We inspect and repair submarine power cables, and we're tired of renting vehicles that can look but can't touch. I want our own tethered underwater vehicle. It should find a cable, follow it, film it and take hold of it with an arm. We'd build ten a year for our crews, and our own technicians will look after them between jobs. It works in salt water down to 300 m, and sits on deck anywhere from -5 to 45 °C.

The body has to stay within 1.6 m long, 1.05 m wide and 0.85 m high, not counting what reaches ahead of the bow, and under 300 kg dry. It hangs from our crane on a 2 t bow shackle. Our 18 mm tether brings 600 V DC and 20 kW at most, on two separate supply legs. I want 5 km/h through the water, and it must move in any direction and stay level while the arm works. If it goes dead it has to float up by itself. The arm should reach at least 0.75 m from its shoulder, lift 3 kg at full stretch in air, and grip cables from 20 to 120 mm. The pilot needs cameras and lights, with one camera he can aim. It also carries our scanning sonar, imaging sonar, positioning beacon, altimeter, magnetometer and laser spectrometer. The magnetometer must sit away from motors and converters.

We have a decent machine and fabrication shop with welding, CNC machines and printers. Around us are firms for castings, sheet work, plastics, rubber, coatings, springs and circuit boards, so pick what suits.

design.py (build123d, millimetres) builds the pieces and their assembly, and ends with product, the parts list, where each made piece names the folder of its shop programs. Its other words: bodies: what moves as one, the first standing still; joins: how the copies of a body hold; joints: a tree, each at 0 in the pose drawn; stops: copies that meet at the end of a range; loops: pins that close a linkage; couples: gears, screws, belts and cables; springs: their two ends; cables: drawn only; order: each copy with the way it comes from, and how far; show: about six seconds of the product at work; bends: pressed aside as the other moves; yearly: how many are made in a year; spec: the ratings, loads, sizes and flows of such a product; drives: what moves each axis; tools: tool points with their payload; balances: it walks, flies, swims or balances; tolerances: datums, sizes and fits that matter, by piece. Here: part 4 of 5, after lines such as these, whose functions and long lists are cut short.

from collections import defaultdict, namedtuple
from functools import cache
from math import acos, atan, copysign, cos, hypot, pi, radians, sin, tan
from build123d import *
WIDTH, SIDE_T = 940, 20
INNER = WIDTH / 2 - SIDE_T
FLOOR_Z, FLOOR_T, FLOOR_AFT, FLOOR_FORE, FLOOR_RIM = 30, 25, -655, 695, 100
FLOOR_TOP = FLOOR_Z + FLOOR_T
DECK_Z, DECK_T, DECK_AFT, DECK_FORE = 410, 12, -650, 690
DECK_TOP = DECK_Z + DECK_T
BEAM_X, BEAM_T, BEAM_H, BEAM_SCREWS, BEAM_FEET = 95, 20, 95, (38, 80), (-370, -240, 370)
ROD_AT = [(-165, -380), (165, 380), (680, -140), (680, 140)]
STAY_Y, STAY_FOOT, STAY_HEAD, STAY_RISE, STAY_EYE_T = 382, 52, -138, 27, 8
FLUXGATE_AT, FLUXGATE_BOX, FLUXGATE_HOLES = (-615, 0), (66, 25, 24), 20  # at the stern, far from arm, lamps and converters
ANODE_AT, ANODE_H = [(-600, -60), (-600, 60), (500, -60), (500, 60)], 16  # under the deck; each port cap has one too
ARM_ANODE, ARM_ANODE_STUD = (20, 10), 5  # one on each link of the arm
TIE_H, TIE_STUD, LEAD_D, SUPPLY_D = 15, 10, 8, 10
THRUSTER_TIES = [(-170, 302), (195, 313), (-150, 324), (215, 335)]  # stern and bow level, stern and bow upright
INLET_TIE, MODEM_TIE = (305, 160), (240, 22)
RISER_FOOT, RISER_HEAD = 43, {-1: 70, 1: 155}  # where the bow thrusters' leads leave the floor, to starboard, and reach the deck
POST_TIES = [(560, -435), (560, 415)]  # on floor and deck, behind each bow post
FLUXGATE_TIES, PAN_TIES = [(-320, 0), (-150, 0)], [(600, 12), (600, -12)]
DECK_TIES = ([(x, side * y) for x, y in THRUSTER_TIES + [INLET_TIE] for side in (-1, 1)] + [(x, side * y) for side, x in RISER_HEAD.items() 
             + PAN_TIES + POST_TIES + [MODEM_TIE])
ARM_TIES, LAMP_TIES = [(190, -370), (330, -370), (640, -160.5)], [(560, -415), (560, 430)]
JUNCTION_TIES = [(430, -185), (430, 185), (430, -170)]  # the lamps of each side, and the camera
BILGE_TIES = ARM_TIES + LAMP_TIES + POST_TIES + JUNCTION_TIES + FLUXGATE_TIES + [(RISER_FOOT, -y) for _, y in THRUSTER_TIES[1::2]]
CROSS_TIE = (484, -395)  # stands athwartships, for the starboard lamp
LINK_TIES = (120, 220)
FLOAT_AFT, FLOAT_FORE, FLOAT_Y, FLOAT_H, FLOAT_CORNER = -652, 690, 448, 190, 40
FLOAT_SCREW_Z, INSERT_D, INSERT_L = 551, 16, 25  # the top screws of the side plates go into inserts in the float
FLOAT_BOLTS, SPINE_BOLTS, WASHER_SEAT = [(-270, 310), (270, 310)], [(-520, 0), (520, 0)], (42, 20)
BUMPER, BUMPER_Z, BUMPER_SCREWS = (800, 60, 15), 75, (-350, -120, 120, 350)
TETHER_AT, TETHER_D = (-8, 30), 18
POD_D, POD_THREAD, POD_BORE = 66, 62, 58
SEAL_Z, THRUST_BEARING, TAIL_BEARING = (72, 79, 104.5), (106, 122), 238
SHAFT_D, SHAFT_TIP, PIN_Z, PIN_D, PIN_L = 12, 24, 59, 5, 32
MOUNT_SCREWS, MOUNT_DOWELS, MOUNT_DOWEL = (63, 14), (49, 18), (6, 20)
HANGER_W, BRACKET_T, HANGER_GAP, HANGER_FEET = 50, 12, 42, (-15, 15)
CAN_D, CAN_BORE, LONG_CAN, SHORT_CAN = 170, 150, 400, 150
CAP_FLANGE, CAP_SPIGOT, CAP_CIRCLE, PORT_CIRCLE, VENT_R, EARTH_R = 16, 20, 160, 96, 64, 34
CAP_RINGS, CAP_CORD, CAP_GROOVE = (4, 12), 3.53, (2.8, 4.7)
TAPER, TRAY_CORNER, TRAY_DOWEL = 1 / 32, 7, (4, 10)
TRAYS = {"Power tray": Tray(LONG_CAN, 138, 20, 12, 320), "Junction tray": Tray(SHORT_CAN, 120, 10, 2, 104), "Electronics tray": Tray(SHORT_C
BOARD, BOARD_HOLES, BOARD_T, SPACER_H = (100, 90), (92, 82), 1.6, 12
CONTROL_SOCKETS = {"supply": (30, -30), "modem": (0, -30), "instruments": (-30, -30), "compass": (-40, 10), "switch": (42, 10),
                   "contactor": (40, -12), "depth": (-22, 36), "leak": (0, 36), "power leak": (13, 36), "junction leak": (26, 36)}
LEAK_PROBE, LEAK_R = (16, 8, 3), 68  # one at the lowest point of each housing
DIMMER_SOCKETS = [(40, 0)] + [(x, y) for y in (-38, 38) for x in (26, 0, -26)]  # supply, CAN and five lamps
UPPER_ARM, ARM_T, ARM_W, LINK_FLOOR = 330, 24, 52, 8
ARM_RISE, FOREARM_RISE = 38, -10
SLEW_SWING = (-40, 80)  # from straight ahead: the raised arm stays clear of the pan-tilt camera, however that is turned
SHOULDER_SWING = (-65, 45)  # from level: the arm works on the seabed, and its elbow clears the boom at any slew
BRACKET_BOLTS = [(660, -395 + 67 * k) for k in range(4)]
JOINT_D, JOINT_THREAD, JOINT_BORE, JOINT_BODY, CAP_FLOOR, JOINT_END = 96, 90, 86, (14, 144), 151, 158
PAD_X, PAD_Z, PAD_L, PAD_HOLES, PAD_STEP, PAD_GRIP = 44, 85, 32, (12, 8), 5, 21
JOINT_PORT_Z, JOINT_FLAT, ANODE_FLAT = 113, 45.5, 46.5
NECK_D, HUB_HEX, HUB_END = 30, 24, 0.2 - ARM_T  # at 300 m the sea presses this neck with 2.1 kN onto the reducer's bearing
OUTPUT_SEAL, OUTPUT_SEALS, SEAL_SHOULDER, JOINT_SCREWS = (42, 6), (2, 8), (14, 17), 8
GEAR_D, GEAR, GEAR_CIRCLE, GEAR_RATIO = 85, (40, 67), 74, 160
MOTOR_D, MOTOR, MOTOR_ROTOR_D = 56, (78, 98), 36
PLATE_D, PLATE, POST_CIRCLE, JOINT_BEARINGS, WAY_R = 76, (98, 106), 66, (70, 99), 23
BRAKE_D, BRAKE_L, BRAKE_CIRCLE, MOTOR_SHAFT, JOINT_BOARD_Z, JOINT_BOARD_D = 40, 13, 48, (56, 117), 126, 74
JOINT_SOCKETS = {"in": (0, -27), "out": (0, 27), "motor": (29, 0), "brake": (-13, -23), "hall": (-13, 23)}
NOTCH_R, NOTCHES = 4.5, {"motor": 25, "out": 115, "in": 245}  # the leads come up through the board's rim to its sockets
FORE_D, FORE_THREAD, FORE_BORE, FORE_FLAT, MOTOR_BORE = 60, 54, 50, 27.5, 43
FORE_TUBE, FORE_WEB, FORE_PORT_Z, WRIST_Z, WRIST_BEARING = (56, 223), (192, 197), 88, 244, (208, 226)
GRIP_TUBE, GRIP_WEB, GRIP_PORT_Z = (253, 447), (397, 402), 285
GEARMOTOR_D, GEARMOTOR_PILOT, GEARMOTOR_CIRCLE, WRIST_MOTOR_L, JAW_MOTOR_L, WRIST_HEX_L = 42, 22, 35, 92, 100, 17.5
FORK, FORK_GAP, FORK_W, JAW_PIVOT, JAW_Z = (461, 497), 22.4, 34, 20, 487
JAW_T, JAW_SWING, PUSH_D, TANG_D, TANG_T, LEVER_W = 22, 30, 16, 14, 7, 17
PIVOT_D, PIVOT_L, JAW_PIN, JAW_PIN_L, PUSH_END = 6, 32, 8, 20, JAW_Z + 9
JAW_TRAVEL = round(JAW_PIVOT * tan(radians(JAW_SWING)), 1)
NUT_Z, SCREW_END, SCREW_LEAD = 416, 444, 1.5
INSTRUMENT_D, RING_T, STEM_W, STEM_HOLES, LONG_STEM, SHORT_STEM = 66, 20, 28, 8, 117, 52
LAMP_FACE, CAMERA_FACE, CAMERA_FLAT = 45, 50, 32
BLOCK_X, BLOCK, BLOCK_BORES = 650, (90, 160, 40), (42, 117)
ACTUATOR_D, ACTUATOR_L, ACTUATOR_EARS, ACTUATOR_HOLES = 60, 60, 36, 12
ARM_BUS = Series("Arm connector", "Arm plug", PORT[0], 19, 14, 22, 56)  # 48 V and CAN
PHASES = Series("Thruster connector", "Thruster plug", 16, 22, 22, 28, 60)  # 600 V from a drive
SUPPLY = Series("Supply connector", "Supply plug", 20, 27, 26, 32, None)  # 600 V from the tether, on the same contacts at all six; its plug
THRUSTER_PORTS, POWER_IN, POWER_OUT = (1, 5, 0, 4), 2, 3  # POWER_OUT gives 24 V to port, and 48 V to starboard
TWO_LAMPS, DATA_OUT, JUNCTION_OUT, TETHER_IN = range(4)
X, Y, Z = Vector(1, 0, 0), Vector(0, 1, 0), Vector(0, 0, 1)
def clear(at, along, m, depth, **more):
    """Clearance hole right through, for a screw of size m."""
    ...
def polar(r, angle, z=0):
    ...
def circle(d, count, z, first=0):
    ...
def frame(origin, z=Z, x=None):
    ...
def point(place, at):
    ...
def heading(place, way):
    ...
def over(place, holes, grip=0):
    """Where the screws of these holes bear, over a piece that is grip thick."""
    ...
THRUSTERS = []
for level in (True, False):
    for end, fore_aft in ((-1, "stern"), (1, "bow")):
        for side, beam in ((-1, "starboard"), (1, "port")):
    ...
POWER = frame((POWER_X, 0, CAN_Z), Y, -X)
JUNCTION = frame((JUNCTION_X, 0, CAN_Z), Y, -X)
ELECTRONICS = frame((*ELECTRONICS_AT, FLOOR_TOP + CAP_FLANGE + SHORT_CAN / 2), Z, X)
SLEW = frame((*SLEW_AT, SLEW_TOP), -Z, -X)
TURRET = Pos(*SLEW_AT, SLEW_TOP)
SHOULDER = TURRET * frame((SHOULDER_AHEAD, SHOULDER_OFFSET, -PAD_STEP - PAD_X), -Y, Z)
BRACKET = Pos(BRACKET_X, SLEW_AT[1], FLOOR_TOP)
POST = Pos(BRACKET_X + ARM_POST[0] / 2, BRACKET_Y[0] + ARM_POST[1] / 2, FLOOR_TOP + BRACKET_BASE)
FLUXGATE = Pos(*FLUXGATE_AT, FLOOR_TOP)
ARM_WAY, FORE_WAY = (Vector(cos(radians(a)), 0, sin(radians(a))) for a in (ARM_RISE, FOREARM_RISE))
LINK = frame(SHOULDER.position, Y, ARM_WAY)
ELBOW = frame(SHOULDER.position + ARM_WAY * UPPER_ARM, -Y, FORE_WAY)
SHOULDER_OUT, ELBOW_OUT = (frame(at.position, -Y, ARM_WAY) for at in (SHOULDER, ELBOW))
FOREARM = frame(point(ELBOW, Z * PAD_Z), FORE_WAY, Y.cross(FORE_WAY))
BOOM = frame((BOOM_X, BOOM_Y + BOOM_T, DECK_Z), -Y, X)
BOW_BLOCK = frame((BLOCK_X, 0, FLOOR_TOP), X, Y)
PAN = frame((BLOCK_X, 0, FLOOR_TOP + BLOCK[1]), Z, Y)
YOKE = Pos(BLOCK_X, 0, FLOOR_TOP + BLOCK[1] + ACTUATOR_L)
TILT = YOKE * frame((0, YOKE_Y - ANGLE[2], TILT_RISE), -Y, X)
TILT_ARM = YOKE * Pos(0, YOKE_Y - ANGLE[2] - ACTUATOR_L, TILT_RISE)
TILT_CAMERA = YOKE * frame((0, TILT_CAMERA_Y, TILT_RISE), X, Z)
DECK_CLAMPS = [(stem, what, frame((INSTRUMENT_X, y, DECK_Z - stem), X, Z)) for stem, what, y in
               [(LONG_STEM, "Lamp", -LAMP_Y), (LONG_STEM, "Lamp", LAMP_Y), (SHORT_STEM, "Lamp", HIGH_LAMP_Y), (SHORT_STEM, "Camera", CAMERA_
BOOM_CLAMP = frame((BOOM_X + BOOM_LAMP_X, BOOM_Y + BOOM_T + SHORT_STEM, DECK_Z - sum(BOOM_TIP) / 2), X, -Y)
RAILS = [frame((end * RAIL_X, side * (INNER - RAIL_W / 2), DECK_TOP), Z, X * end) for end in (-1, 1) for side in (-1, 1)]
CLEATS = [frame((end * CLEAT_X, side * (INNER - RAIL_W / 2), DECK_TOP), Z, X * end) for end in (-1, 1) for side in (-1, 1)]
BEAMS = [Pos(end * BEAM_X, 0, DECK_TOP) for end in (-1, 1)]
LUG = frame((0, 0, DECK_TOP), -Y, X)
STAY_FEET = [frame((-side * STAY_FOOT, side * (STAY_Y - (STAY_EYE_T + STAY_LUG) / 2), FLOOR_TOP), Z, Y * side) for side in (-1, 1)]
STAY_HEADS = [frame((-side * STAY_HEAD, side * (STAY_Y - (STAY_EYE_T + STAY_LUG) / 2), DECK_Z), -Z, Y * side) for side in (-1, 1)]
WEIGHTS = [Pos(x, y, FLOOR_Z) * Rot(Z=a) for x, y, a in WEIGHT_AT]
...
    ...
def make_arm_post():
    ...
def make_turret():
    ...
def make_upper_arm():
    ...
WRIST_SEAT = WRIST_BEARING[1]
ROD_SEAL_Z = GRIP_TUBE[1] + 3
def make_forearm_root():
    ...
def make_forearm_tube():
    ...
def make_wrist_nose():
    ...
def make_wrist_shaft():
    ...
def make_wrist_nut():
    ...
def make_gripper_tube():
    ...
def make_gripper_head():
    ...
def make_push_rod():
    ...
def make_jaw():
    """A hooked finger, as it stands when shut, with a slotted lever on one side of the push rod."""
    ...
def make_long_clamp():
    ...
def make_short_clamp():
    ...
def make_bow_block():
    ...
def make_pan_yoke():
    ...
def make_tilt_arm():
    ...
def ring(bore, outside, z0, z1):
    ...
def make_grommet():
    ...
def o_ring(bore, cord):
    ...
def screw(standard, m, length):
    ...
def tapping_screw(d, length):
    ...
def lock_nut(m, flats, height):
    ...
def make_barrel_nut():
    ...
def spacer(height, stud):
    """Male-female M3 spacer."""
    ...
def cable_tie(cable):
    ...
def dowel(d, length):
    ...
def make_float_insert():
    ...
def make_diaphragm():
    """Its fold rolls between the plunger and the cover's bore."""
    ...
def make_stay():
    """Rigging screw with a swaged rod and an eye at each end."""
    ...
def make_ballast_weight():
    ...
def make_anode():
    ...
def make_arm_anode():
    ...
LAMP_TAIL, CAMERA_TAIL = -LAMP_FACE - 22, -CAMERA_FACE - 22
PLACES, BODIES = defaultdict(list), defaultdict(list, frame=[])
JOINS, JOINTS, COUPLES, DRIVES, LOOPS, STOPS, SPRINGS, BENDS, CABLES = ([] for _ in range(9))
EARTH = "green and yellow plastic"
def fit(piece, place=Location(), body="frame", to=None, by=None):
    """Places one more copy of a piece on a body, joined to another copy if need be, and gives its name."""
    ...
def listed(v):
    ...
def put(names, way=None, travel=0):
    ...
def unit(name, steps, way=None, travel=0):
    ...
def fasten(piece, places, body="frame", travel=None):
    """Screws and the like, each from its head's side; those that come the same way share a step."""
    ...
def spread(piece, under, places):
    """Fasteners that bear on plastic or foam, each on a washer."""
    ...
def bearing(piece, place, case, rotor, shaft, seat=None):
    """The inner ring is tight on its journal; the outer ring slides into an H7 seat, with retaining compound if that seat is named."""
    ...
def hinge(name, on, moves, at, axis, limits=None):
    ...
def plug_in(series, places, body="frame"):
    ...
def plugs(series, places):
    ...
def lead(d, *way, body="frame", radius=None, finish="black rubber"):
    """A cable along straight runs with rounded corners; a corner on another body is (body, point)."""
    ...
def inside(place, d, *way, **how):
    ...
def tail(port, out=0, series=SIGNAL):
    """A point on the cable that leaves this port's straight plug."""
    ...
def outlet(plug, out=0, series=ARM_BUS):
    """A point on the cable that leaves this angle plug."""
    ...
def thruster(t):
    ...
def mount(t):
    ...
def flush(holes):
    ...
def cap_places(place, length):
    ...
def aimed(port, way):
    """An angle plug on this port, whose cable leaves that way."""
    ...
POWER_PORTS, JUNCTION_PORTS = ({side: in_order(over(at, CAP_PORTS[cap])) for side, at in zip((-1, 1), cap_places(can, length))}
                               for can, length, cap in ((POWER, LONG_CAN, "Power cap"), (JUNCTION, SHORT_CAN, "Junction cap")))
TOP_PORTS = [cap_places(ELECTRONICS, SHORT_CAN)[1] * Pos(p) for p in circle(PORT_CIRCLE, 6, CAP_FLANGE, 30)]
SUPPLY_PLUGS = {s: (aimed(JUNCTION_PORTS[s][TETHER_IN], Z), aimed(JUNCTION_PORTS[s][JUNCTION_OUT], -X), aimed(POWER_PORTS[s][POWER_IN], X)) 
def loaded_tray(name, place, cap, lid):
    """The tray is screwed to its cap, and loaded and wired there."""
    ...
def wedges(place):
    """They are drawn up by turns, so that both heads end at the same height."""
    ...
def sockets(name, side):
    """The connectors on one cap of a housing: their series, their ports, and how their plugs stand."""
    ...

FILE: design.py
def housing(name, tube, place, standing_up=False):
    """One cap goes into the tube with its tray. The other's leads are plugged to the tray's end before it is pushed home."""
    tray_name = name + " tray"
    length = TRAYS[tray_name].can
    steps = [put(fit(tube, place))]
    for k, at in enumerate(cap_places(place, length)[::-1]):
        out, ports = heading(at, Z), sockets(name, 1 - 2 * k)
        lid = fit(("Port cap", "Base cap")[k] if standing_up else name + " cap", at)
        cap = [put(lid)] + [put(fit("Cap O-ring", at * Pos(Z * -(z + CAP_GROOVE[1] / 2))), -out, 22) for z in CAP_RINGS]
        cap += [step for series, port, _ in ports for step in plug_in(series, [port])]
        if not standing_up:  # the housings that hold 600 V are earthed at both caps
            cap += [put(fit("Earth lug", at * CAP_LUG), -out, 10), *fasten("Earth screw", over(at, CAP_EARTH, EARTH_LUG_T))]
        elif ports:
            cap += fasten("Depth sensor", TOP_PORTS[-1:], travel=12)
        if k == 0:
            cap += loaded_tray(tray_name, place, at, lid)
            probe = fit("Leak probe", place * TRAY_PROBE, to=tray_name + "-1", by="glue") if standing_up else fit("Leak probe", at * CAP_PROBE, to=lid, by="glue")
            cap.append(put(probe, -out, 5))
        elif name == "Power":
            steps += wedges(place)
        steps += unit(f"{name.lower()} cap {k + 1}", cap, out, 25 if k else length) + fasten("Cap screw", over(at, CAP_SCREWS))
        if ports:
            steps += [*fasten("Seal plug", over(at, CAP_VENT), travel=10), *fasten("Anode", over(at, CAP_ANODE), travel=10), *fasten("Deck screw", over(at, CAP_ANODE, ANODE_H))]
            steps += [step for series, _, plug in ports for step in plugs(series, [plug])]
    return steps


def angled(ports, across, ways):
    """Angle plugs on these ports, in their order along across; each cable leaves its own way."""
    return [aimed(p, way) for p, way in zip(sorted(ports, key=lambda p: p.position.dot(across)), ways)]


ARM_PLUGS = {"slew": angled(over(SLEW, JOINT_PORTS), Y, (X, -X)), "shoulder": angled(over(SHOULDER, JOINT_PORTS), X, (-Y, Y)),
             "elbow": angled(over(ELBOW, JOINT_PORTS), Z, (Y, FORE_WAY)), "forearm": angled(over(FOREARM, FORE_PORTS), Y, (FORE_WAY, heading(FOREARM, -X))),
             "gripper": angled(over(FOREARM, GRIP_PORT), Y, (-FORE_WAY,))}


def anodes(places, body):
    return fasten("Arm anode", places, body, ARM_ANODE_STUD + 2)


def joint_wires(at, body):
    """Each lead comes up through a notch in the board's rim, and loops down into its socket."""
    def rise(d, start, notch, socket_name, beside=0):
        way, pin = polar(JOINT_BOARD_D / 2 - 2, NOTCHES[notch] + 2.5 * beside), Vector(*JOINT_SOCKETS[socket_name]) + Y * 3 * beside * (socket_name == "motor")
        inside(at, d, *start, way + Z * start[-1].Z, way + Z * (CAP_FLOOR - 3), pin + Z * (CAP_FLOOR - 3), pin + Z * (JOINT_BOARD_Z + BOARD_T), body=body)

    for s, name in ((-1, "in"), (1, "out")):
        rise(2, [Vector(0, s * y, JOINT_PORT_Z) for y in (JOINT_FLAT - 10, JOINT_FLAT - 18)], name, name)
    for p, socket_name, beside in zip(circle(2, 4, 0, -45), ("motor", "motor", "motor", "hall"), (-1, 0, 1, 2)):  # three phases, and the Hall sensors' lead
        rise(1.2, [p + (WAY_R, 0, z) for z in (MOTOR[1] - 1, PLATE[1] + 7)], "motor", socket_name, beside)
    for beside in (-2, -1):  # brake coil
        rise(1.2, [polar(BRAKE_D / 2, NOTCHES["in"] + 5 * beside, PLATE[1] + BRAKE_L - 2)], "in", "brake", beside)


def joint(name, at, flange, case, out, limits, axis):
    """One arm joint. Its housing belongs to the body case, its output hub to the body out."""
    body, front, rear = name + " rotor", heading(at, -Z), heading(at, Z)
    shell, shaft, plate, hub = fit("Joint housing", at, case), fit("Rotor shaft", at, body), fit("Bearing plate", at, case), fit("Output hub", flange, out)
    stator, rotor, rod = fit("Joint stator", at, case, shell, "glue"), fit("Joint rotor", at, body, shaft, "glue"), fit("Encoder rod", flange, out, hub, "glue")
    gear = [fit("Gear case", at, case), fit("Gear output", flange, out), fit("Wave generator", at, body, shaft, "glue")]
    front_cap, board_at = fit("Joint front cap", at, case), at * Pos(Z * JOINT_BOARD_Z)
    first, second = (case, out) if name != "elbow" else (out, case)
    hinge(name, first, second, at.position, axis, limits)
    hinge(body, case, body, at.position, axis if first == case else -axis)
    COUPLES.append({"follows": body, "drive": name, "ratio": -GEAR_RATIO, "between": [gear[2], gear[1]], "unit": True})
    # The motor gives 67 N m through the reducer, which bears 68 N m at this joint's 670 rpm.
    DRIVES.append({"joint": name, "by": [stator, rotor], "rated": 65, "peak": 123, "speed": 25, "brake": True})
    joint_wires(at, case)
    return [put(shell), put(stator, rear, 70),
            *unit(body, [put(shaft), put(rotor, rear, 50), put(bearing("Rotor bearing", at * Pos(Z * JOINT_BEARINGS[0]), case, body, shaft, shell), front, 22),
                         put(bearing("Rotor bearing", at * Pos(Z * JOINT_BEARINGS[1]), case, body, shaft), rear, 30)], rear, 90),
            put(plate, rear, 50), put(fit("Grommet", at * Pos(X * WAY_R), case, plate, "press"), rear, 50), *fasten("Joint spacer", over(at, PLATE_POSTS), case, 55),
            put([fit("Brake", at, case), fit("Brake disc", at, body)], rear, 45), *fasten("Module screw", over(at, PLATE_BRAKE, 3), case), *plug_in(ARM_BUS, over(at, JOINT_PORTS), case),
            put(gear, front, 60), *fasten("Gear screw", over(at, GEAR_SEATS, GEAR[1] - GEAR[0]), case),
            *unit(name + " hub", [put(hub), put(rod, rear, HUB_ROD_HOLE.depth)], front, 110), *fasten("Hub screw", over(flange, HUB_HOLES), out),
            *unit(name + " front cap", [put(front_cap), *[put(fit("Output seal", at * Pos(Z * z), case, front_cap, "press"), front, 20) for z in OUTPUT_SEALS[::-1]],
                                        put(fit("Joint O-ring", at * Pos(Z * (JOINT_BODY[0] + 15.4)), case), rear, 10)], front, 60),
            put(fit("Encoder magnet", flange, out, rod, "glue"), rear, 28),
            put(fit("Joint board", board_at, case), rear, 20), *fasten("Board screw", [board_at * Pos(p) for p in circle(POST_CIRCLE, 3, BOARD_T, 60)], case),
            *unit(name + " rear cap", [put(fit("Joint rear cap", at, case)), put(fit("Joint O-ring", at * Pos(Z * (JOINT_BODY[1] - 15.4)), case), front, 10)], rear, 25),
            *anodes(over(at, JOINT_ANODE), case), *fasten("Angle plug", ARM_PLUGS[name], case, 12)]


def link_screws(flange, link, pinch_at, body):
    """A screw and washer draw the link onto its hub's shoulder; the pinch screw then takes out the hexagon's play."""
    JOINS.append([link, f"Output hub-{len(PLACES['Output hub'])}", "clamp"])
    seat = flange * frame(Z * -ARM_T, -Z)
    return fasten("Link washer", [seat], body, 10) + fasten("Link screw", [seat * Pos(Z * WASHERS["Link washer"][2])], body) + fasten("Link pinch screw", pinch_at, body)


def forearm():
    """Forearm tube, wrist and gripper, screwed together onto the root."""
    at, back, out = FOREARM, heading(FOREARM, -Z), heading(FOREARM, Z)
    nose, shaft, head, rod = fit("Wrist nose", at, "forearm"), fit("Wrist shaft", at, "gripper"), fit("Gripper head", at, "gripper"), fit("Push rod", at, "push rod")
    wrist_motor = [fit("Wrist gearmotor", at, "forearm"), fit("Wrist motor shaft", at, "gripper")]
    jaw_motor, nut = [fit("Jaw gearmotor", at, "gripper"), fit("Lead screw", at, "lead screw")], fit("Lead nut", at, "push rod")
    hinge("wrist", "forearm", "gripper", point(at, Z * WRIST_Z), out, [-180, 180])
    JOINTS.append({"name": "grip", "type": "slide", "on": "gripper", "moves": "push rod", "at": listed(point(at, Z * JAW_Z)), "axis": listed(out), "range": [-JAW_TRAVEL, JAW_TRAVEL]})
    hinge("lead screw", "gripper", "lead screw", point(at, Z * NUT_Z), out)
    COUPLES.append({"follows": "lead screw", "drive": "grip", "ratio": -360 / SCREW_LEAD, "between": [jaw_motor[1], nut], "unit": True})
    # A pull of 2,500 N on the rod presses each jaw with nearly 500 N, 50 from its pivot; at 300 m the sea adds 600 N to that pull.
    DRIVES.extend([{"joint": "wrist", "by": wrist_motor, "rated": 10, "peak": 15, "speed": 60}, {"joint": "grip", "by": jaw_motor, "rated": 2500, "peak": 3000, "speed": 5}])
    jaws = []
    for s, name in ((1, "lower jaw"), (-1, "upper jaw")):
        pivot = at * frame((s * JAW_PIVOT, 0, JAW_Z), Y * -s, X * s)
        hinge(name, "gripper", name, pivot.position, heading(pivot, Z))
        LOOPS.append({"between": [name, "push rod"], "at": listed(point(at, Z * JAW_Z)), "axis": listed(heading(at, Y)), "type": "slot", "along": listed(heading(at, X))})
        jaws += [put(fit("Jaw", pivot * Rot(Z=-JAW_SWING), name), heading(pivot, -Z), 0)]
    for s in (-1, 1):
        inside(at, 2, (0, s * (FORE_FLAT - 10), FORE_PORT_Z), (0, s * 8, FORE_PORT_Z), (0, s * 8, FORE_WEB[0] - WRIST_MOTOR_L), body="forearm")
        inside(at, 2, (2 * s, 10 - FORE_FLAT, GRIP_PORT_Z), (2 * s, -6, GRIP_PORT_Z), (2 * s, -6, GRIP_WEB[0] - JAW_MOTOR_L), body="gripper")
    ring_at = lambda z, body: fit("Forearm O-ring", at * Pos(Z * z), body)
    root, arm_tube, grip_tube = fit("Forearm root", at, "forearm"), fit("Forearm tube", at, "forearm"), fit("Gripper tube", at, "gripper")
    # These threads carry the wrist's or the lead screw's torque both ways; the glue is medium thread lock
    JOINS.extend([a, b, "glue"] for a, b in ((arm_tube, root), (grip_tube, shaft), (head, grip_tube), (nut, rod)))
    # The nose is tightened to 30 N m. To renew the seals it is unscrewed: the shaft slides off the gearmotor's hexagon with it, and its nut lies open.
    # The nut's glue is medium thread lock
    seats = [at * Pos(h.at + Z * h.depth) for h in ROOT_HOLES]
    return [put(root, out, 10), *[put([fit(part, p, "forearm") for part in ("Sealing washer", "Sealing washer lip")], out, 50) for p in seats],
            *fasten("Root screw", [p * Pos(Z) for p in seats], "forearm"), put(ring_at(FORE_TUBE[0] + 15.4, "forearm"), out, 10),
            *unit("forearm tube", [put(arm_tube), put(wrist_motor, back, 165), *fasten("Wrist motor screw", over(at, FORE_WEB_HOLES), "forearm"),
                                   *plug_in(ARM_BUS, over(at, FORE_PORTS), "forearm")], out, 25),
            *unit("wrist", [put(nose), put(ring_at(FORE_TUBE[1] - 15.4, "forearm"), back, 10),
                            *[put(fit("Wrist seal", at * Pos(Z * z), "forearm", nose, "press"), out, 18) for z in (WRIST_SEAT + 3, WRIST_SEAT + 10)],
                            put(bearing("Wrist bearing", at * Pos(Z * WRIST_BEARING[0]), "forearm", "gripper", shaft), back, 26),
                            put(fit("Wrist bore circlip", at, "forearm"), back, 8), put(shaft, out, 50), put(fit("Wrist nut", at, "gripper", shaft, "glue"), back, 14)], out, 30),
            put(ring_at(GRIP_TUBE[0] + 15.4, "gripper"), out, 10),
            *unit("gripper tube", [put(grip_tube), put(jaw_motor, back, 195), *fasten("Jaw motor screw", over(at, GRIP_WEB_HOLES), "gripper"),
                                   *plug_in(ARM_BUS, over(at, GRIP_PORT), "gripper"), put(nut, out, 35), put(rod, out, 25)], out, 25),
            *unit("gripper head", [put(head), put(ring_at(GRIP_TUBE[1] - 15.4, "gripper"), back, 10), put(fit("Rod O-ring", at * Pos(Z * (ROD_SEAL_Z + 1.35)), "gripper"), back, 30)], out, 70),
            *[{**step, "from": listed(heading(at, X * s)), "travel": 45} for step, s in zip(jaws, (1, -1))],
            put([fit("Jaw pivot", at * frame((s * JAW_PIVOT, -PIVOT_L / 2, JAW_Z), Y), "gripper", head, "press") for s in (-1, 1)], heading(at, Y), 40),
            put(fit("Jaw pin", at * frame((0, -JAW_PIN_L / 2, JAW_Z), Y), "push rod", rod, "press"), heading(at, Y), 40), *anodes(over(at, FORK_ANODE), "gripper"),
            *[step for body in ("forearm", "gripper") for step in fasten("Angle plug", ARM_PLUGS[body], body, 12)]]


def arm():
    turret, link = fit("Turret", TURRET, "turret"), fit("Upper arm", LINK, "upper arm")
    return [put(fit("Arm bracket", BRACKET)), put(fit("Arm post", POST), Z, 10), *fasten("Post screw", over(POST, POST_FOOT, POST_GRIP)),
            *unit("slew joint", joint("slew", SLEW, SLEW, "frame", "turret", list(SLEW_SWING), Z), X, 20), *fasten("Pad screw", over(SLEW, PAD_SCREWS, PAD_GRIP)),
            put(turret, Z, 30), *link_screws(SLEW, turret, over(TURRET, TURRET_PINCH[:1]), "turret"),
            *unit("shoulder joint", joint("shoulder", SHOULDER, SHOULDER_OUT, "turret", "upper arm", [a - ARM_RISE for a in SHOULDER_SWING], -Y), -Z, 10),
            *fasten("Pad screw", over(SHOULDER, PAD_SCREWS, PAD_GRIP), "turret"),
            put(link, Y, 30), *link_screws(SHOULDER_OUT, link, over(LINK, LINK_PINCH[:1]), "upper arm"),
            *fasten("Cable tie", [LINK * frame(h.at, Y, X) for h in LINK_EDGE], "upper arm", 12), *anodes(over(LINK, LINK_ANODE), "upper arm"),
            *unit("elbow joint", joint("elbow", ELBOW, ELBOW_OUT, "forearm", "upper arm", [ARM_RISE - FOREARM_RISE - 120, ARM_RISE - FOREARM_RISE], -Y), -Y, 30),
            *link_screws(ELBOW_OUT, link, over(LINK, LINK_PINCH[2:3]), "upper arm"), *forearm()]


def instrument(what, place, body="frame", to=None):
    """A lamp or a camera with its window; they come as one unit."""
    face = LAMP_FACE if what == "Lamp" else CAMERA_FACE
    return [fit(what, place, body, to, "clamp"), fit(what + " window", place * Pos(Z * (face - 6)), body)]


def clamped(stem, what, place):
    clamp = fit("Long clamp" if stem == LONG_STEM else "Short clamp", place)
    return [put(clamp), put(instrument(what, place, to=clamp), X, 90), *fasten("Ring screw", over(place, RING_EYE))]


def bow_stack():
    """From below: camera, lamp, pan and tilt actuators, and the second camera."""
    pan = [fit("Actuator case", PAN), fit("Actuator output", PAN, "pan")]
    tilt = [fit("Actuator case", TILT, "pan"), fit("Actuator output", TILT, "tilt")]
    hinge("pan", "frame", "pan", YOKE.position, Z, [-150, 150])
    hinge("tilt", "pan", "tilt", TILT.position, -Y, [-60, 60])
    # The brake is the self-locking worm
    DRIVES.extend({"joint": name, "by": by, "rated": 6, "peak": 10, "speed": 20, "brake": True} for name, by in (("pan", pan), ("tilt", tilt)))
    ears_of = [clear((s * ACTUATOR_EARS, 0, 6), -Z, 5, 6) for s in (-1, 1)]
    return [put(fit("Bow block", BOW_BLOCK)), *[put(instrument(what, frame((BLOCK_X, 0, FLOOR_TOP + z), X, Z)), X, 100) for what, z in zip(("Camera", "Lamp"), BLOCK_BORES)],
            *fasten("Set screw", over(BOW_BLOCK, BLOCK_SET)), put(pan, Z, 10), *fasten("Actuator screw", over(PAN, ears_of)),
            put(fit("Pan yoke", YOKE, "pan"), Z, 10), *fasten("Bracket screw", over(YOKE, YOKE_BASE), "pan"),
            put(tilt, -Y, 100), *fasten("Bracket screw", over(TILT, ears_of), "pan"),
            put(fit("Tilt arm", TILT_ARM, "tilt"), -Y, 30), *fasten("Bracket screw", over(TILT_ARM, TILT_HUB), "tilt"),
            put(instrument("Camera", TILT_CAMERA, "tilt"), -Z, 10), *fasten("Bracket screw", over(TILT_ARM, TILT_SEAT), "tilt")]


def from_above(spots_xy, z):
    return [Pos(*p, z) for p in spots_xy]


def from_below(spots_xy, z):
    return [frame((*p, z), -Z, X) for p in spots_xy]

def upper_frame():
    steps = [put(fit("Deck", Pos(Z * DECK_Z))), put([fit("Deck rail", p) for p in RAILS] + [fit("Deck cleat", p) for p in CLEATS], Z, 10),
             *unit("lifting frame", [put(fit("Lifting lug", LUG)), *[put(fit("Lift beam", p), X * end, 10) for p, end in zip(BEAMS, (-1, 1))],
                                     *fasten("Lug screw", over(LUG, LUG_EDGE, BEAM_T))], Z, 10),
             put([fit(n, STANDING[n][0]) for n in ("Scanning sonar", "Acoustic beacon")], Z, 35), *fasten("Deck screw", from_below(DECK_UP, DECK_Z)),
             put([fit("Anode", p) for p in from_below(ANODE_AT, DECK_Z)], -Z, 10), *fasten("Deck screw", from_below(ANODE_AT, DECK_Z - ANODE_H)),
             *fasten("Cable tie", from_below(DECK_TIES, DECK_Z), travel=12), *fasten("Supply tie", LEG_TIE_AT[-1] + LEG_TIE_AT[1], travel=12)]
    level, upright = [t for t in THRUSTERS if t.level], [t for t in THRUSTERS if not t.level]
    steps += [put([fit("Hanger", t.bracket) for t in level], -Z, 10), *flush(DECK_DOWN["hangers"])]
    for t in upright:
        steps += unit(t.name + " unit", [*thruster(t), put(fit("Cant plate", t.bracket), heading(t.clamp, Y), 20), *mount(t)], Y * t.side, 360)
    steps += flush(DECK_DOWN["cant plates"])
    for t in level:
        built, hung = unit(t.name + " unit", thruster(t))
        steps += [built, {**hung, "path": [listed(heading(t.clamp, Y * -BRACKET_T)), listed(Z * -120)]}, *mount(t)]  # up beside its hanger, and onto the dowels
    steps += unit("boom", [put(fit("Sensor boom", BOOM)), *unit("boom lamp", clamped(SHORT_STEM, "Lamp", BOOM_CLAMP), Y, 10), *spread("Boom screw", "Spring washer", over(BOOM, BOOM_LAMP))], -Z, 10)
    for k, row in enumerate(DECK_CLAMPS):
        steps += unit(f"deck instrument {k + 1}", clamped(*row), -Z, 10)
    return steps + flush(DECK_DOWN["boom"]) + fasten("Small flush screw", from_above(DECK_DOWN_M5, DECK_TOP))


def vehicle():
    steps = [put(fit("Bottom frame", Pos(Z * FLOOR_Z))), put([fit("Barrel nut", Pos(*p, FLOOR_Z + FLOOR_T / 2)) for p in BARRELS], Z, 25),
             *fasten("Cable tie", from_above(BILGE_TIES, FLOOR_TOP) + [frame((*CROSS_TIE, FLOOR_TOP), Z, Y)], travel=12), *fasten("Supply tie", JUMPER_TIE_AT.values(), travel=12),
             put(fit("Fluxgate", FLUXGATE), Z, 10), *fasten("Boom screw", over(FLUXGATE, FLUXGATE_FOOT)),
             put([fit("Ballast weight", p) for p in WEIGHTS], -Z, 5), *spread("Ballast screw", "Ballast washer", from_above(spots(WEIGHTS, WEIGHT_NUTS), FLOOR_TOP)),
             *unit("electronics housing", housing("Electronics", "Upright tube", ELECTRONICS, True), Z, 10), *unit("bow stack", bow_stack(), Z, 10),
             put([fit(n, STANDING[n][0]) for n in ("Altimeter", "Spectrometer", "Imaging sonar")], Z, 50),
             put([fit("Tie rod", Pos(*p, FLOOR_TOP)) for p in ROD_AT] + [fit("Stay lug", p) for p in STAY_FEET], Z, 10),
             *spread("Floor screw", "Side washer", from_below(FLOOR_UP["altimeter"], FLOOR_Z)),  # narrow washers leave the altimeter's face free
             *spread("Floor screw", "Floor washer", from_below(FLOOR_UP["rods"] + FLOOR_UP["instruments"] + FLOOR_UP["blocks"], FLOOR_Z)), put([fit("Cradle", p) for p in CRADLES], Z, 60),
             *unit("power housing", housing("Power", "Long tube", POWER), Z, 100), *unit("junction housing", housing("Junction", "Short tube", JUNCTION), Z, 100),
             put([fit("Cradle cap", p) for p in CRADLES], Z, 100), *spread("Cradle screw", "Cradle washer", [s for p in CRADLES for s in over(p, CRADLE_CAP_HOLES)]),
             *spread("Lock nut", "Cradle washer", from_below(spots(CRADLES, CRADLE_HOLES), FLOOR_Z)),
             *unit("arm", arm(), X, 120), *spread("Arm base screw", "Arm base washer", from_below(BRACKET_BOLTS, FLOOR_Z)),
             *unit("upper frame", upper_frame(), Z, 400), put([fit("Stay lug", p) for p in STAY_HEADS], -Z, 10), *flush(DECK_DOWN["rods"])]
    for side, foot, head in zip((-1, 1), STAY_FEET, STAY_HEADS):
        low, high = (point(p, STAY_LUG_HOLES[1].at) + Y * side * STAY_EYE_T / 2 for p in (foot, head))
        steps += [put(fit("Stay", frame(low, high - low, Y.cross(high - low))), Y * side, 10),
                  *fasten("Deck screw", over(foot, STAY_LUG_HOLES[1:], STAY_EYE_T) + over(head, STAY_LUG_HOLES[1:], STAY_EYE_T))]
    for side in (-1, 1):
        steps += [put(fit("Side plate", frame(Y * (side * (INNER + SIDE_T / 2) + SIDE_T / 2), -Y, X)), Y * side, 20)]
        for piece, row in zip(("Barrel screw", "Side screw"), SIDE_SCREWS):
            steps += spread(piece, "Side washer", [frame((x, side * WIDTH / 2, z), Y * side) for x, z in row])
    on_deck = Pos(Z * DECK_TOP)
    spine, washers = fit("Float spine", on_deck), DECK_TOP + FLOAT_H - WASHER_SEAT[1]
    blocks, tops = [], {side: [frame((x, side * INNER, z), Y * side) for x, z in SIDE_SCREWS[2]] for side in (1, -1)}
    for side, piece in zip(tops, ("Port float", "Starboard float")):
        block = fit(piece, on_deck, to=spine, by="glue")
        blocks += [put(block, Y * side, 10), put([fit("Float insert", at, to=block, by="glue") for at in tops[side]], Y * side, INSERT_L)]
    return steps + [*unit("float", [put(spine), *blocks,
                                    put(fit("Bumper", BUMPER_AT), X, 10), *fasten("Bumper screw", over(BUMPER_AT, BUMPER_HOLES), travel=48)], Z, 340),
                    *spread("Float screw", "Float washer", from_above(FLOAT_BOLT_AT, washers)), *fasten("Float nut", from_below(FLOAT_BOLT_AT, DECK_Z), travel=18),
                    *spread("Side screw", "Side washer", [at * Pos(Z * SIDE_T) for side in tops for at in tops[side]]),
                    put(fit("Tether termination", TERMINATION), Y, 15), *fasten("Termination screw", [frame(point(LUG, h.at) + Y * 10, Y) for h in LUG_FACE])]


# Screws are A4-80. Those without a lock nut go in with medium thread lock.
SCREWS = {"Side screw": ("ISO7380", 6, 35), "Barrel screw": ("ISO7380", 6, 50), "Floor screw": ("ISO7380", 6, 40), "Deck screw": ("ISO4762", 6, 25),
          "Flush screw": ("ISO10642", 6, 25), "Small flush screw": ("ISO10642", 5, 20), "Lug screw": ("ISO4762", 10, 35), "Ballast screw": ("ISO4762", 8, 40),
          "Cradle screw": ("ISO4762", 8, 130), "Float screw": ("ISO4762", 10, 200), "Termination screw": ("ISO4762", 8, 25), "Arm base screw": ("ISO4762", 10, 45),
          "Collar screw": ("ISO10642", 5, 12), "Propeller screw": ("ISO4762", 5, 20), "Pinch screw": ("ISO4762", 6, 25), "Cap screw": ("ISO4762", 5, 25),
          "Module screw": ("ISO4762", 3, 10), "Board screw": ("ISO4762", 3, 6), "Gear screw": ("ISO4762", 5, 35), "Link screw": ("ISO4762", 8, 20),
          "Pad screw": ("ISO4762", 6, 30), "Root screw": ("ISO4762", 6, 20), "Wrist motor screw": ("ISO4762", 4, 12), "Jaw motor screw": ("ISO4762", 4, 12),
          "Ring screw": ("ISO4762", 5, 20), "Boom screw": ("ISO4762", 5, 35), "Actuator screw": ("ISO4762", 5, 16), "Bracket screw": ("ISO4762", 5, 12),
          "Guard screw": ("ISO7380", 3, 14), "Set screw": ("ISO4026", 6, 12), "Earth screw": ("ISO4762", 3, 6), "Angle screw": ("ISO4762", 4, 12),
          "Hub screw": ("ISO4762", 6, 16), "Link pinch screw": ("ISO4762", 8, 50), "Post screw": ("ISO4762", 8, 40), "Mount screw": ("ISO4762", 8, 25),
          "Wedge screw": ("ISO4762", 5, 25)}
WASHERS = {"Side washer": (6.4, 12, 1.6, "ISO7089 M6"), "Cradle washer": (8.4, 16, 1.6, "ISO7089 M8"), "Floor washer": (6.4, 18, 1.6, "wide washer ISO 7093, 6.4 x 18 x 1.6"),
           "Ballast washer": (8.4, 24, 2, "wide washer ISO 7093, 8.4 x 24 x 2"), "Arm base washer": (10.5, 30, 2.5, "wide washer ISO 7093, 10.5 x 30 x 2.5"),
           "Float washer": (10.5, 40, 3, "penny washer 10.5 x 40 x 3"), "Spring washer": (5.3, 11, 1.2, "conical spring washer DIN 6796, 5.3 x 11 x 1.2"),
           "Link washer": (8.4, 35, 3, "penny washer 8.4 x 35 x 3")}
BUMPER_AT = frame((FLOAT_FORE, 0, DECK_TOP + BUMPER_Z), X, Y)
TERMINATION = Pos(*TETHER_AT, DECK_TOP + LUG_FACE[0].at.Y)
ORDER = vehicle()


# ================= Harness =================
TRUNK_Z, BILGE_Z, POST_X = DECK_Z - TIE_H, FLOOR_TOP + TIE_H, 612


def thruster_leads():
    """Each lead leaves the power housing on its own side, rises beside the tie rod and is tied under the deck."""
    for k, t in enumerate(THRUSTERS):
        n, s = k // 2, t.side
        start, end = (tail(port, series=PHASES) for port in (POWER_PORTS[s][THRUSTER_PORTS[n]], over(t.place, TAIL_PORTS)[0]))
        tie, y = THRUSTER_TIES[n][0], s * THRUSTER_TIES[n][1]
        x = -30 - 24 * n if s < 0 else min(start.X, 120)
        foot = [(x, y, start.Z)] * (x != start.X)
        if t.end > 0 > s:
            foot = [(along, y, BILGE_Z) for along in (RISER_FOOT + 35, RISER_FOOT, x)]
        rise = [(start.X, y, start.Z), *foot, (x, y, TRUNK_Z)] + [(RISER_HEAD[s], y, TRUNK_Z)] * (t.end > 0)
        past_inlet = [(INLET_TIE[0] + ahead, s * INLET_TIE[1], TRUNK_Z) for ahead in (-40, 0, 30)]
        drop = [[(-225, end.Y, 345), (end.X, end.Y, 345)], [*past_inlet, (395, s * 135, 328), (end.X, end.Y, 328)],
                [(-230, end.Y, 300), (-275, end.Y, end.Z)], [(245, end.Y, 335), (300, end.Y, end.Z)]][n]
        lead(LEAD_D, start, *rise, (tie, y, TRUNK_Z), (tie + copysign(35, tie), y, TRUNK_Z), *drop, end)


def supply_leads():
    top = TERMINATION.position
    lead(TETHER_D, (-135, 20, 1020), (-105, 25, 880), (-62, top.Y, 785), (top.X, top.Y, 735), top + Z * 55)
    for s in (-1, 1):  # the supply is doubled from the termination to the power housing
        leg, a, b = (outlet(plug, series=SUPPLY) for plug in SUPPLY_PLUGS[s])
        *ties, tie = (point(at, Z * TIE_H) for at in (*LEG_TIE_AT[s], JUMPER_TIE_AT[s]))
        lead(SUPPLY_D, top - Z * 28, (top.X, top.Y, TRUNK_Z), *ties, (leg.X, leg.Y, TRUNK_Z), leg, radius=40)
        lead(SUPPLY_D, a, (tie.X, a.Y, a.Z), tie - Y * 12 * s, tie + Y * 12 * s, (tie.X, b.Y, b.Z), b, radius=40)
    a, b = tail(POWER_PORTS[1][POWER_OUT]), tail(TOP_PORTS[0])
    lead(LEAD_D, a, (a.X, 299, a.Z), (a.X, 299, 235), (65, 150, 350), (b.X, b.Y, 350), b)
    a, b, (x, y) = tail(JUNCTION_PORTS[1][DATA_OUT]), tail(TOP_PORTS[1]), MODEM_TIE
    lead(6, a, (a.X, 168, a.Z), (a.X, 168, 200), (x + 45, y, TRUNK_Z), (x, y, TRUNK_Z), (x - 60, y, TRUNK_Z), (60, -10, 335), (b.X, b.Y, 335), b, radius=40)


def instrument_leads():
    """Leads that share a plug are moulded into it together."""
    def back(place, what, out=0):
        return point(place, Z * ((LAMP_TAIL if what == "Lamp" else CAMERA_TAIL) - out))

    def forward(port, tie):
        a, (x, y) = tail(port), JUNCTION_TIES[tie]
        return [a, (a.X, y, a.Z), *[(x + ahead, y, BILGE_Z) for ahead in (-45, 0, 30)]]

    def post(tie):
        x, y = tie
        return [(x - 50, y, BILGE_Z), (x, y, BILGE_Z), (POST_X, y, BILGE_Z)]

    def to_deck(tie, place, what):
        (x, y), bend = tie, back(place, what, 62)
        return [*post(tie), *[(along, y, TRUNK_Z) for along in (POST_X, x, bend.X)], bend, back(place, what)]

    low, lamp = (frame((BLOCK_X, 0, FLOOR_TOP + z), X, Z) for z in BLOCK_BORES)
    starboard, port_side = JUNCTION_PORTS[-1], JUNCTION_PORTS[1]
    (_, _, lamp_a), (_, _, lamp_b), (_, _, lamp_c), (_, _, camera) = DECK_CLAMPS
    lead(6, *forward(starboard[TWO_LAMPS], 0), *[(CROSS_TIE[0], CROSS_TIE[1] - out, BILGE_Z) for out in (-40, 0, 40)],
         (562, -435, 160), (555, -425, 293), back(lamp_a, "Lamp", 38), back(lamp_a, "Lamp"))
    lead(6, *forward(starboard[TWO_LAMPS], 0), *post(LAMP_TIES[0]), (POST_X, -415, 340), (625, -388, 383), (730, -385, 383), back(BOOM_CLAMP, "Lamp", 55), back(BOOM_CLAMP, "Lamp"))
    lead(6, *forward(starboard[DATA_OUT], 2), *to_deck(POST_TIES[0], camera, "Camera"))
    for port, place, what in ((starboard[4], low, "Camera"), (starboard[5], lamp, "Lamp")):
        lead(6, tail(port), tail(port, 24), (490, -171, tail(port).Z), back(place, what, 65), back(place, what))
    lead(6, *forward(port_side[TWO_LAMPS], 1), *post(LAMP_TIES[1]), (POST_X, LAMP_TIES[1][1], 293), (555, 415, 293), back(lamp_b, "Lamp", 38), back(lamp_b, "Lamp"))
    lead(6, *forward(port_side[TWO_LAMPS], 1), *to_deck(POST_TIES[1], lamp_c, "Lamp"))
    imager = point(STANDING["Imaging sonar"][0], (-70, 0, 31))
    lead(6, tail(port_side[4]), tail(port_side[4], 24), (470, 171, imager.Z), imager - X * 60, imager)
    stack = [tail(port_side[5]), tail(port_side[5], 24), (505, 171, tail(port_side[5]).Z)]
    pan, tilt = point(PAN, (0, ACTUATOR_D / 2, 25)), point(TILT, (-ACTUATOR_D / 2, 0, 25))
    lead(5, *stack, pan - X * 70, pan)
    # Two service loops lie round the pan axis, above all that turns.
    loops = [[(520, 70, 250), (x - 45, y, TRUNK_Z), (x, y, TRUNK_Z), (695, y, TRUNK_Z), ("pan", (695, 5 * y, 375))] for x, y in PAN_TIES]
    lead(5, *stack, *loops[0], ("pan", (600, 60, 372)), ("pan", (570, tilt.Y, 350)), ("pan", tilt - X * 45), ("pan", tilt))
    lead(5, *stack, *loops[1], ("pan", (600, -35, 372)), ("pan", (550, -30, 345)), ("tilt", back(TILT_CAMERA, "Camera", 30)), ("tilt", back(TILT_CAMERA, "Camera")))
    for port, name, z in ((2, "Scanning sonar", -DECK_T - 20), (2, "Acoustic beacon", -DECK_T - 20), (3, "Spectrometer", 205), (3, "Altimeter", 165)):
        a, b = tail(TOP_PORTS[port]), point(STANDING[name][0], Z * z)
        lead(5, a, (a.X, a.Y, 325), (b.X, b.Y, 325), b)
    a, b, (aft, fore) = tail(TOP_PORTS[4]), point(FLUXGATE, (FLUXGATE_BOX[0] / 2, 0, TIE_H)), FLUXGATE_TIES
    lead(5, a, (a.X, a.Y, 345), (-100, fore[1], 345), (-100, fore[1], BILGE_Z), (*fore, BILGE_Z), (*aft, BILGE_Z), b)


def arm_leads():
    """One 48 V and CAN cable runs from joint to joint, with slack for each joint's whole range."""
    def on_link(x, below=0, beside=0):
        return "upper arm", point(LINK, (x, ARM_W / 2 + TIE_H + below, ARM_T / 2 - beside))

    slew, shoulder, elbow, root, (grip,) = ARM_PLUGS.values()
    a, (foot, rim, bow) = tail(POWER_PORTS[-1][POWER_OUT], series=ARM_BUS), ARM_TIES
    lead(7, a, (a.X, foot[1], a.Z), (a.X, foot[1], BILGE_Z), (*foot, BILGE_Z), (*rim, BILGE_Z), (470, rim[1], BILGE_Z), (560, bow[1], BILGE_Z), (*bow, BILGE_Z), (712, bow[1], BILGE_Z),
         outlet(slew[1], 28), outlet(slew[1]))
    lead(7, outlet(slew[0]), outlet(slew[0], 60), (880, -400, 80), (815, -440, 110), ("turret", outlet(shoulder[0], 45)), ("turret", outlet(shoulder[0])))
    lead(7, outlet(shoulder[1]), outlet(shoulder[1], 35), (1000, -235, 75), on_link(10, 45), on_link(70), *[on_link(x) for x in LINK_TIES], on_link(270), on_link(305, 60, 30),
         ("forearm", outlet(elbow[0], 30)), ("forearm", outlet(elbow[0])), body="turret")
    lead(7, outlet(elbow[1]), outlet(elbow[1], 40), outlet(root[1], 53.5), outlet(root[1]), body="forearm")
    lead(6, outlet(root[0]), outlet(root[0], 25), *[point(FOREARM, (115, -45, z)) for z in (160, 213)], ("gripper", outlet(grip, 25)), ("gripper", outlet(grip)), body="forearm")


def terminal(tray_name, load, spot):
    """A point on top of a module or board, the face of the tray that it lies on, and the lane in which wires clear all on that face."""
    def top(piece, seat, spot=(0, 0)):
        return point(seat, (*spot, MODULES[piece][2] if piece in MODULES else SPACER_H + BOARD_T))

    goal = top(*TRAY_LOADS[tray_name][load], spot)
    face = round(copysign(1, goal.Y))
    return goal, face, face * max(45, *[top(*row).Y * face + 9 for row in TRAY_LOADS[tray_name]])


def from_port(place, tray_name, port, face):
    """From a connector into the housing, and round the tray's edge if it comes in on the wrong face."""
    start = point(place.inverse() * port, Z * -10)
    mouth = Vector(start.X, start.Y, copysign(TRAYS[tray_name].can / 2 - CAP_SPIGOT - 7, start.Z))
    if start.Y * face < 0:
        return [start, mouth] + [Vector(copysign(66, start.X), y * face, mouth.Z) for y in (-18, 28)]
    return [start, mouth] + [Vector(start.X, -42, mouth.Z)] * (-42 < start.Y < 0)


def housing_wires(place, tray_name, targets):
    """From each connector, along the housing and down onto a module or board. targets: (port, load, place on the load)."""
    for port, load, spot in targets:
        goal, face, lane = terminal(tray_name, load, spot)
        way = from_port(place, tray_name, port, face)
        along = [Vector(goal.X, lane, way[-1].Z)] * (abs(goal.Z - way[-1].Z) > 18)
        inside(place, 2.5, *way, *along, Vector(goal.X, lane, goal.Z), goal)


def plug_pin(port):
    return 0, 8 * port - 20


def service_loops(place, tray_name, ports, plug):
    """The far cap's leads end in one plug, and are long enough to be plugged in with the cap 120 off its tube."""
    for k, port in enumerate(ports):
        goal, face, lane = terminal(tray_name, plug, plug_pin(k))
        way, outer = from_port(place, tray_name, port, face), lane + 19 * face
        inside(place, 2.5, *way, *[Vector(goal.X, y, z) for y, z in ((outer, way[-1].Z), (outer, goal.Z + 65), (lane, goal.Z + 65), (lane, goal.Z))], goal)


def bus(place, tray_name, a, b):
    """A link between two things on one tray. If they lie on opposite faces it runs round the tray's edge, or round the end of the power tray, between the wedges."""
    (p, p_face, p_lane), (q, q_face, q_lane) = (terminal(tray_name, *end) for end in (a, b))
    cross = [Vector(copysign(66, p.X + q.X), 28 * face, e.Z) for e, face in ((p, p_face), (q, q_face))]
    if tray_name == "Power tray":
        cross = [Vector(e.X / 2, lane, TRAY_END - 12) for e, lane in ((p, p_lane), (q, q_lane))]
    inside(place, 2.5, p, Vector(p.X, p_lane, p.Z), *cross * (p_face != q_face), Vector(q.X, q_lane, q.Z), q)


def power_wires():
    arm_supply, auxiliary, contactor, block, chopper, plug = range(len(THRUSTERS), len(THRUSTERS) + 6)
    near, far = POWER_PORTS[1], POWER_PORTS[-1]
    wires = [(near[port], drive, (0, 0)) for port, drive in zip(THRUSTER_PORTS, (7, 6, 5, 4))]
    wires += [(near[POWER_IN], load, (u, -15)) for load, u in ((block, -25), (auxiliary, -12))]  # 600 V in; 24 V and CAN back
    wires += [(near[POWER_OUT], auxiliary, (0, -40)), (near[POWER_OUT], contactor, (0, 18)), (near[POWER_OUT], block, (10, -15))]
    housing_wires(POWER, "Power tray", wires)
    service_loops(POWER, "Power tray", far, plug)
    links = [((plug, plug_pin(port)), (drive, (0, 0))) for port, drive in zip(THRUSTER_PORTS, (0, 1, 2, 3))]
    links += [((plug, plug_pin(port)), end) for port, end in ((POWER_IN, (block, (-25, 15))), (POWER_IN, (auxiliary, (-12, 15))), (POWER_OUT, (arm_supply, (10, 45))))]
    links += [((block, (-15, -15)), (contactor, (-15, 15))), ((contactor, (15, -15)), (block, (15, -15))),  # from the diodes through the contactor to the fuses
              ((block, (25, -15)), (auxiliary, (-5, 50))), ((block, (-35, -15)), (arm_supply, (5, 50))),  # the first is taken off ahead of the contactor
              ((block, (0, 15)), (chopper, (0, 0))), ((arm_supply, (0, -50)), (auxiliary, (0, -50)))]  # the last ties the returns of 48 V and 24 V, for the CAN bus
    links += [((block, (30 * s, 0)), (drive, (15, 15 * s))) for drive in range(len(THRUSTERS)) for s in [1 if drive % 2 else -1]]
    for link in links:
        bus(POWER, "Power tray", *link)


def junction_wires():
    modem, dimmer, plug = range(3)
    near, far = JUNCTION_PORTS[1], JUNCTION_PORTS[-1]
    supply, can, *lamps = DIMMER_SOCKETS
    wires = [(near[port], modem, (22, 30 - 12 * port)) for port in (DATA_OUT, JUNCTION_OUT, TETHER_IN, 4, 5)]
    wires += [(near[port], dimmer, spot) for port, spot in zip((TWO_LAMPS, TWO_LAMPS, JUNCTION_OUT, JUNCTION_OUT), (*lamps[:2], can, supply))]
    housing_wires(JUNCTION, "Junction tray", wires)
    service_loops(JUNCTION, "Junction tray", far, plug)
    links = [((plug, plug_pin(port)), (modem, (-10, 8 * port - 20))) for port in (DATA_OUT, JUNCTION_OUT, TETHER_IN, 4)] + [((modem, (0, 30)), (dimmer, supply))]
    links += [((plug, plug_pin(port)), (dimmer, spot)) for port, spot in zip((TWO_LAMPS, TWO_LAMPS, 5, JUNCTION_OUT), (*lamps[2:], supply))]
    for link in links:
        bus(JUNCTION, "Junction tray", *link)


def electronics_wires():
    compass, switch, controller = range(3)
    sockets = [(0, "supply"), (0, "contactor"), (0, "power leak"), (1, "modem"), (1, "junction leak"), (2, "instruments"), (3, "instruments"), (4, "instruments"), (5, "depth")]
    links = [(TOP_PORTS[port], switch, (10 * k - 18, 20)) for k, port in enumerate((1, 2, 2, 3))]  # modem, scanning sonar, beacon and spectrometer
    housing_wires(ELECTRONICS, "Electronics tray", [(TOP_PORTS[port], controller, CONTROL_SOCKETS[name]) for port, name in sockets] + links)
    for link in [((compass, (-5, -10)), (controller, CONTROL_SOCKETS["compass"])), ((switch, (15, -10)), (controller, CONTROL_SOCKETS["switch"]))]:
        bus(ELECTRONICS, "Electronics tray", *link)


def probe_wires():
    """Each housing's leak probe has its own input on the control board."""
    goal, _, lane = terminal("Electronics tray", 2, CONTROL_SOCKETS["leak"])
    start = point(TRAY_PROBE, (0, -LEAK_PROBE[1] / 2, LEAK_PROBE[2] / 2))
    inside(ELECTRONICS, 1.5, start, Vector(start.X, lane, start.Z), Vector(goal.X, lane, goal.Z), goal)
    for can, length, port in ((POWER, LONG_CAN, POWER_PORTS[1][POWER_OUT]), (JUNCTION, SHORT_CAN, JUNCTION_PORTS[1][DATA_OUT])):
        cap = cap_places(can, length)[1]
        start, pin = point(CAP_PROBE, Z * LEAK_PROBE[2]), point(cap.inverse() * port, Z * -10)
        inside(cap, 1.5, start, *[(p.X, p.Y, start.Z - 5) for p in (start, *[Vector(66, y) for y in (-24, 24) if pin.Y > 0], pin)], pin)


def earth_wires():
    for can, length, ports, supply in ((POWER, LONG_CAN, POWER_PORTS, POWER_IN), (JUNCTION, SHORT_CAN, JUNCTION_PORTS, JUNCTION_OUT)):
        for s, cap in zip((-1, 1), cap_places(can, length)):
            barrel, pin = point(CAP_LUG, EARTH_BARREL), point(cap.inverse() * ports[s][supply], Z * -10)
            inside(cap, 2, barrel, *[(p.X, p.Y, barrel.Z - 7) for p in (barrel, Vector(pin.X, barrel.Y - 5), pin)], pin, finish=EARTH)


for wiring in (thruster_leads, supply_leads, instrument_leads, arm_leads, power_wires, junction_wires, electronics_wires, probe_wires, earth_wires):
    wiring()


def washer(piece):
    bore, outside, thick, _ = WASHERS[piece]
    return ring(bore, outside, 0, thick)


def copies(piece, shape=None):
    shape = screw(*SCREWS[piece]) if shape is None else shape
    return [place * shape for place in PLACES[piece]]


if __name__ == "__main__":
    assembly = Compound(children=[
        *copies("Side plate", make_side_plate()),  # Side plate
        *copies("Bottom frame", make_bottom_frame()),  # Bottom frame
        *copies("Deck", make_deck()),  # Deck
        *copies("Deck rail", make_deck_rail()),  # Deck rail
        *copies("Deck cleat", make_deck_cleat()),  # Deck cleat
        *copies("Lift beam", make_lift_beam()),  # Lift beam
        *copies("Lifting lug", make_lifting_lug()),  # Lifting lug
        *copies("Tie rod", make_tie_rod()),  # Tie rod
        *copies("Stay lug", make_stay_lug()),  # Stay lug
        *copies("Sensor boom", make_sensor_boom()),  # Sensor boom
        *copies("Port float", make_port_float()),  # Port float
        *copies("Starboard float", make_starboard_float()),  # Starboard float
        *copies("Float spine", make_float_spine()),  # Float spine
        *copies("Bumper", make_bumper()),  # Bumper
        *copies("Duct", make_duct()),  # Duct
        *copies("Guard", make_guard()),  # Guard
        *copies("Right-hand propeller", make_right_hand_propeller()),  # Right-hand propeller
        *copies("Left-hand propeller", make_left_hand_propeller()),  # Left-hand propeller
        *copies("Propeller cone", make_propeller_cone()),  # Propeller cone
        *copies("Propeller shaft", make_propeller_shaft()),  # Propeller shaft
        *copies("Pod nose", make_pod_nose()),  # Pod nose
        *copies("Pod tube", make_pod_tube()),  # Pod tube
        *copies("Pod tail", make_pod_tail()),  # Pod tail
        *copies("Pod cover", make_pod_cover()),  # Pod cover
        *copies("Plunger", make_plunger()),  # Plunger
        *copies("Plunger spring", make_plunger_spring()),  # Plunger spring
        *copies("Pod clamp", make_pod_clamp()),  # Pod clamp
        *copies("Hanger", make_hanger()),  # Hanger
        *copies("Cant plate", make_cant_plate()),  # Cant plate
        *copies("Long tube", make_long_tube()),  # Long tube
        *copies("Short tube", make_short_tube()),  # Short tube
        *copies("Port cap", make_port_cap()),  # Port cap
        *copies("Base cap", make_base_cap()),  # Base cap
        *copies("Power tray", make_power_tray()),  # Power tray
        *copies("Junction tray", make_junction_tray()),  # Junction tray
        *copies("Electronics tray", make_electronics_tray()),  # Electronics tray
        *copies("Cradle", make_cradle()),  # Cradle
        *copies("Cradle cap", make_cradle_cap()),  # Cradle cap
        *copies("Control board", make_control_board()),  # Control board
        *copies("Dimmer board", make_dimmer_board()),  # Dimmer board
        *copies("Joint board", make_joint_board()),  # Joint board
        *copies("Joint housing", make_joint_housing()),  # Joint housing
        *copies("Joint front cap", make_joint_front_cap()),  # Joint front cap
        *copies("Joint rear cap", make_joint_rear_cap()),  # Joint rear cap
        *copies("Output hub", make_output_hub()),  # Output hub
        *copies("Rotor shaft", make_rotor_shaft()),  # Rotor shaft
        *copies("Bearing plate", make_bearing_plate()),  # Bearing plate
        *copies("Arm bracket", make_arm_bracket()),  # Arm bracket
        *copies("Turret", make_turret()),  # Turret
        *copies("Upper arm", make_upper_arm()),  # Upper arm
        *copies("Forearm root", make_forearm_root()),  # Forearm root

        *copies("Forearm tube", make_forearm_tube()),  # Forearm tube
        *copies("Wrist nose", make_wrist_nose()),  # Wrist nose
        *copies("Wrist shaft", make_wrist_shaft()),  # Wrist shaft
        *copies("Wrist nut", make_wrist_nut()),  # Wrist nut
        *copies("Gripper tube", make_gripper_tube()),  # Gripper tube
        *copies("Gripper head", make_gripper_head()),  # Gripper head
        *copies("Push rod", make_push_rod()),  # Push rod
        *copies("Jaw", make_jaw()),  # Jaw
        *copies("Long clamp", make_long_clamp()),  # Long clamp
        *copies("Short clamp", make_short_clamp()),  # Short clamp
        *copies("Bow block", make_bow_block()),  # Bow block
        *copies("Pan yoke", make_pan_yoke()),  # Pan yoke
        *copies("Tilt arm", make_tilt_arm()),  # Tilt arm
        *copies("Motor shaft", make_motor_shaft()),  # Motor shaft
        *copies("Tray angle", make_tray_angle()),  # Tray angle
        *copies("Encoder rod", make_encoder_rod()),  # Encoder rod
        *copies("Arm post", make_arm_post()),  # Arm post
        *copies("Motor shield", make_motor_shield()),  # Motor shield
        *copies("Tray wedge", make_tray_wedge()),  # Tray wedge
        *copies("Upright tube", make_upright_tube()),  # Upright tube
        *copies("Power cap", make_power_cap()),  # Power cap
        *copies("Junction cap", make_junction_cap()),  # Junction cap
        *copies("Side screw"),  # Side screw
        *copies("Barrel screw"),  # Barrel screw
        *copies("Floor screw"),  # Floor screw
        *copies("Deck screw"),  # Deck screw
        *copies("Flush screw"),  # Flush screw
        *copies("Small flush screw"),  # Small flush screw
        *copies("Lug screw"),  # Lug screw
        *copies("Ballast screw"),  # Ballast screw
        *copies("Cradle screw"),  # Cradle screw
        *copies("Float screw"),  # Float screw
        *copies("Termination screw"),  # Termination screw
        *copies("Arm base screw"),  # Arm base screw
        *copies("Collar screw"),  # Collar screw
        *copies("Propeller screw"),  # Propeller screw
        *copies("Pinch screw"),  # Pinch screw
        *copies("Cap screw"),  # Cap screw
        *copies("Module screw"),  # Module screw
        *copies("Board screw"),  # Board screw
        *copies("Gear screw"),  # Gear screw
        *copies("Link screw"),  # Link screw
        *copies("Pad screw"),  # Pad screw
        *copies("Root screw"),  # Root screw
        *copies("Wrist motor screw"),  # Wrist motor screw
        *copies("Jaw motor screw"),  # Jaw motor screw
        *copies("Ring screw"),  # Ring screw
        *copies("Boom screw"),  # Boom screw
        *copies("Actuator screw"),  # Actuator screw
        *copies("Bracket screw"),  # Bracket screw
        *copies("Guard screw"),  # Guard screw
        *copies("Set screw"),  # Set screw
        *copies("Earth screw"),  # Earth screw
        *copies("Angle screw"),  # Angle screw
        *copies("Hub screw"),  # Hub screw
        *copies("Link pinch screw"),  # Link pinch screw
        *copies("Post screw"),  # Post screw
        *copies("Mount screw"),  # Mount screw
        *copies("Wedge screw"),  # Wedge screw
        *copies("Mount dowel", dowel(*MOUNT_DOWEL)),  # Mount dowel
        *copies("Tray dowel", dowel(*TRAY_DOWEL)),  # Tray dowel
        *copies("Float insert", make_float_insert()),  # Float insert
        *copies("Guard nut", lock_nut(3, 5.5, 4)),  # Guard nut
        *copies("Bumper screw", tapping_screw(4.8, 45)),  # Bumper screw
        *copies("Lock nut", lock_nut(8, 13, 9.2)),  # Lock nut
        *copies("Float nut", lock_nut(10, 16, 11.4)),  # Float nut
        *copies("Cable tie", cable_tie(LEAD_D)),  # Cable tie
        *copies("Supply tie", cable_tie(SUPPLY_D)),  # Supply tie
        *copies("Barrel nut", make_barrel_nut()),  # Barrel nut
        *copies("Side washer", washer("Side washer")),  # Side washer
        *copies("Cradle washer", washer("Cradle washer")),  # Cradle washer
        *copies("Floor washer", washer("Floor washer")),  # Floor washer
        *copies("Ballast washer", washer("Ballast washer")),  # Ballast washer
        *copies("Arm base washer", washer("Arm base washer")),  # Arm base washer
        *copies("Float washer", washer("Float washer")),  # Float washer
        *copies("Spring washer", washer("Spring washer")),  # Spring washer
        *copies("Link washer", washer("Link washer")),  # Link washer
        *copies("Grommet", make_grommet()),  # Grommet
        *copies("Sealing washer", ring(8.2, 10, 0, 1)),  # Sealing washer
        *copies("Sealing washer lip", ring(6.7, 8.2, -0.125, 1.125)),  # Sealing washer lip
        *copies("Drive pin", ring(0, PIN_D, 0, PIN_L)),  # Drive pin
        *copies("Jaw pivot", ring(0, PIVOT_D, 0, PIVOT_L)),  # Jaw pivot
        *copies("Jaw pin", ring(0, JAW_PIN, 0, JAW_PIN_L)),  # Jaw pin
        *copies("Stay", make_stay()),  # Stay
        *copies("Board spacer", spacer(SPACER_H, 6)),  # Board spacer
        *copies("Joint spacer", spacer(JOINT_BOARD_Z - PLATE[1], 14)),  # Joint spacer
        *copies("Ballast weight", make_ballast_weight()),  # Ballast weight
        *copies("Anode", make_anode()),  # Anode
        *copies("Arm anode", make_arm_anode()),  # Arm anode
        *copies("Pod O-ring", o_ring(POD_BORE - 3, 2)),  # Pod O-ring
        *copies("Joint O-ring", o_ring(JOINT_BORE - 3, 2)),  # Joint O-ring
        *copies("Forearm O-ring", o_ring(FORE_BORE - 3, 2)),  # Forearm O-ring
        *copies("Rod O-ring", o_ring(PUSH_D, 2)),  # Rod O-ring
        *copies("Cap O-ring", o_ring(144, CAP_CORD)),  # Cap O-ring
        *copies("Output seal", ring(NECK_D, OUTPUT_SEAL[0], 0, OUTPUT_SEAL[1])),  # Output seal
        *copies("Wrist seal", ring(24, 35, 0, 7)),  # Wrist seal
        *copies("Diaphragm", make_diaphragm()),  # Diaphragm
        *copies("Face seal cup", ring(20, 23.5, SEAL_Z[0], SEAL_Z[1] - 0.5)),  # Face seal cup
        *copies("Face seal seat", ring(SHAFT_D + 0.6, 20, *SEAL_Z[:2])),  # Face seal seat
        *copies("Face seal bellows", ring(SHAFT_D - 0.4, 22, SEAL_Z[1], SEAL_Z[2] - 0.05)),  # Face seal bellows
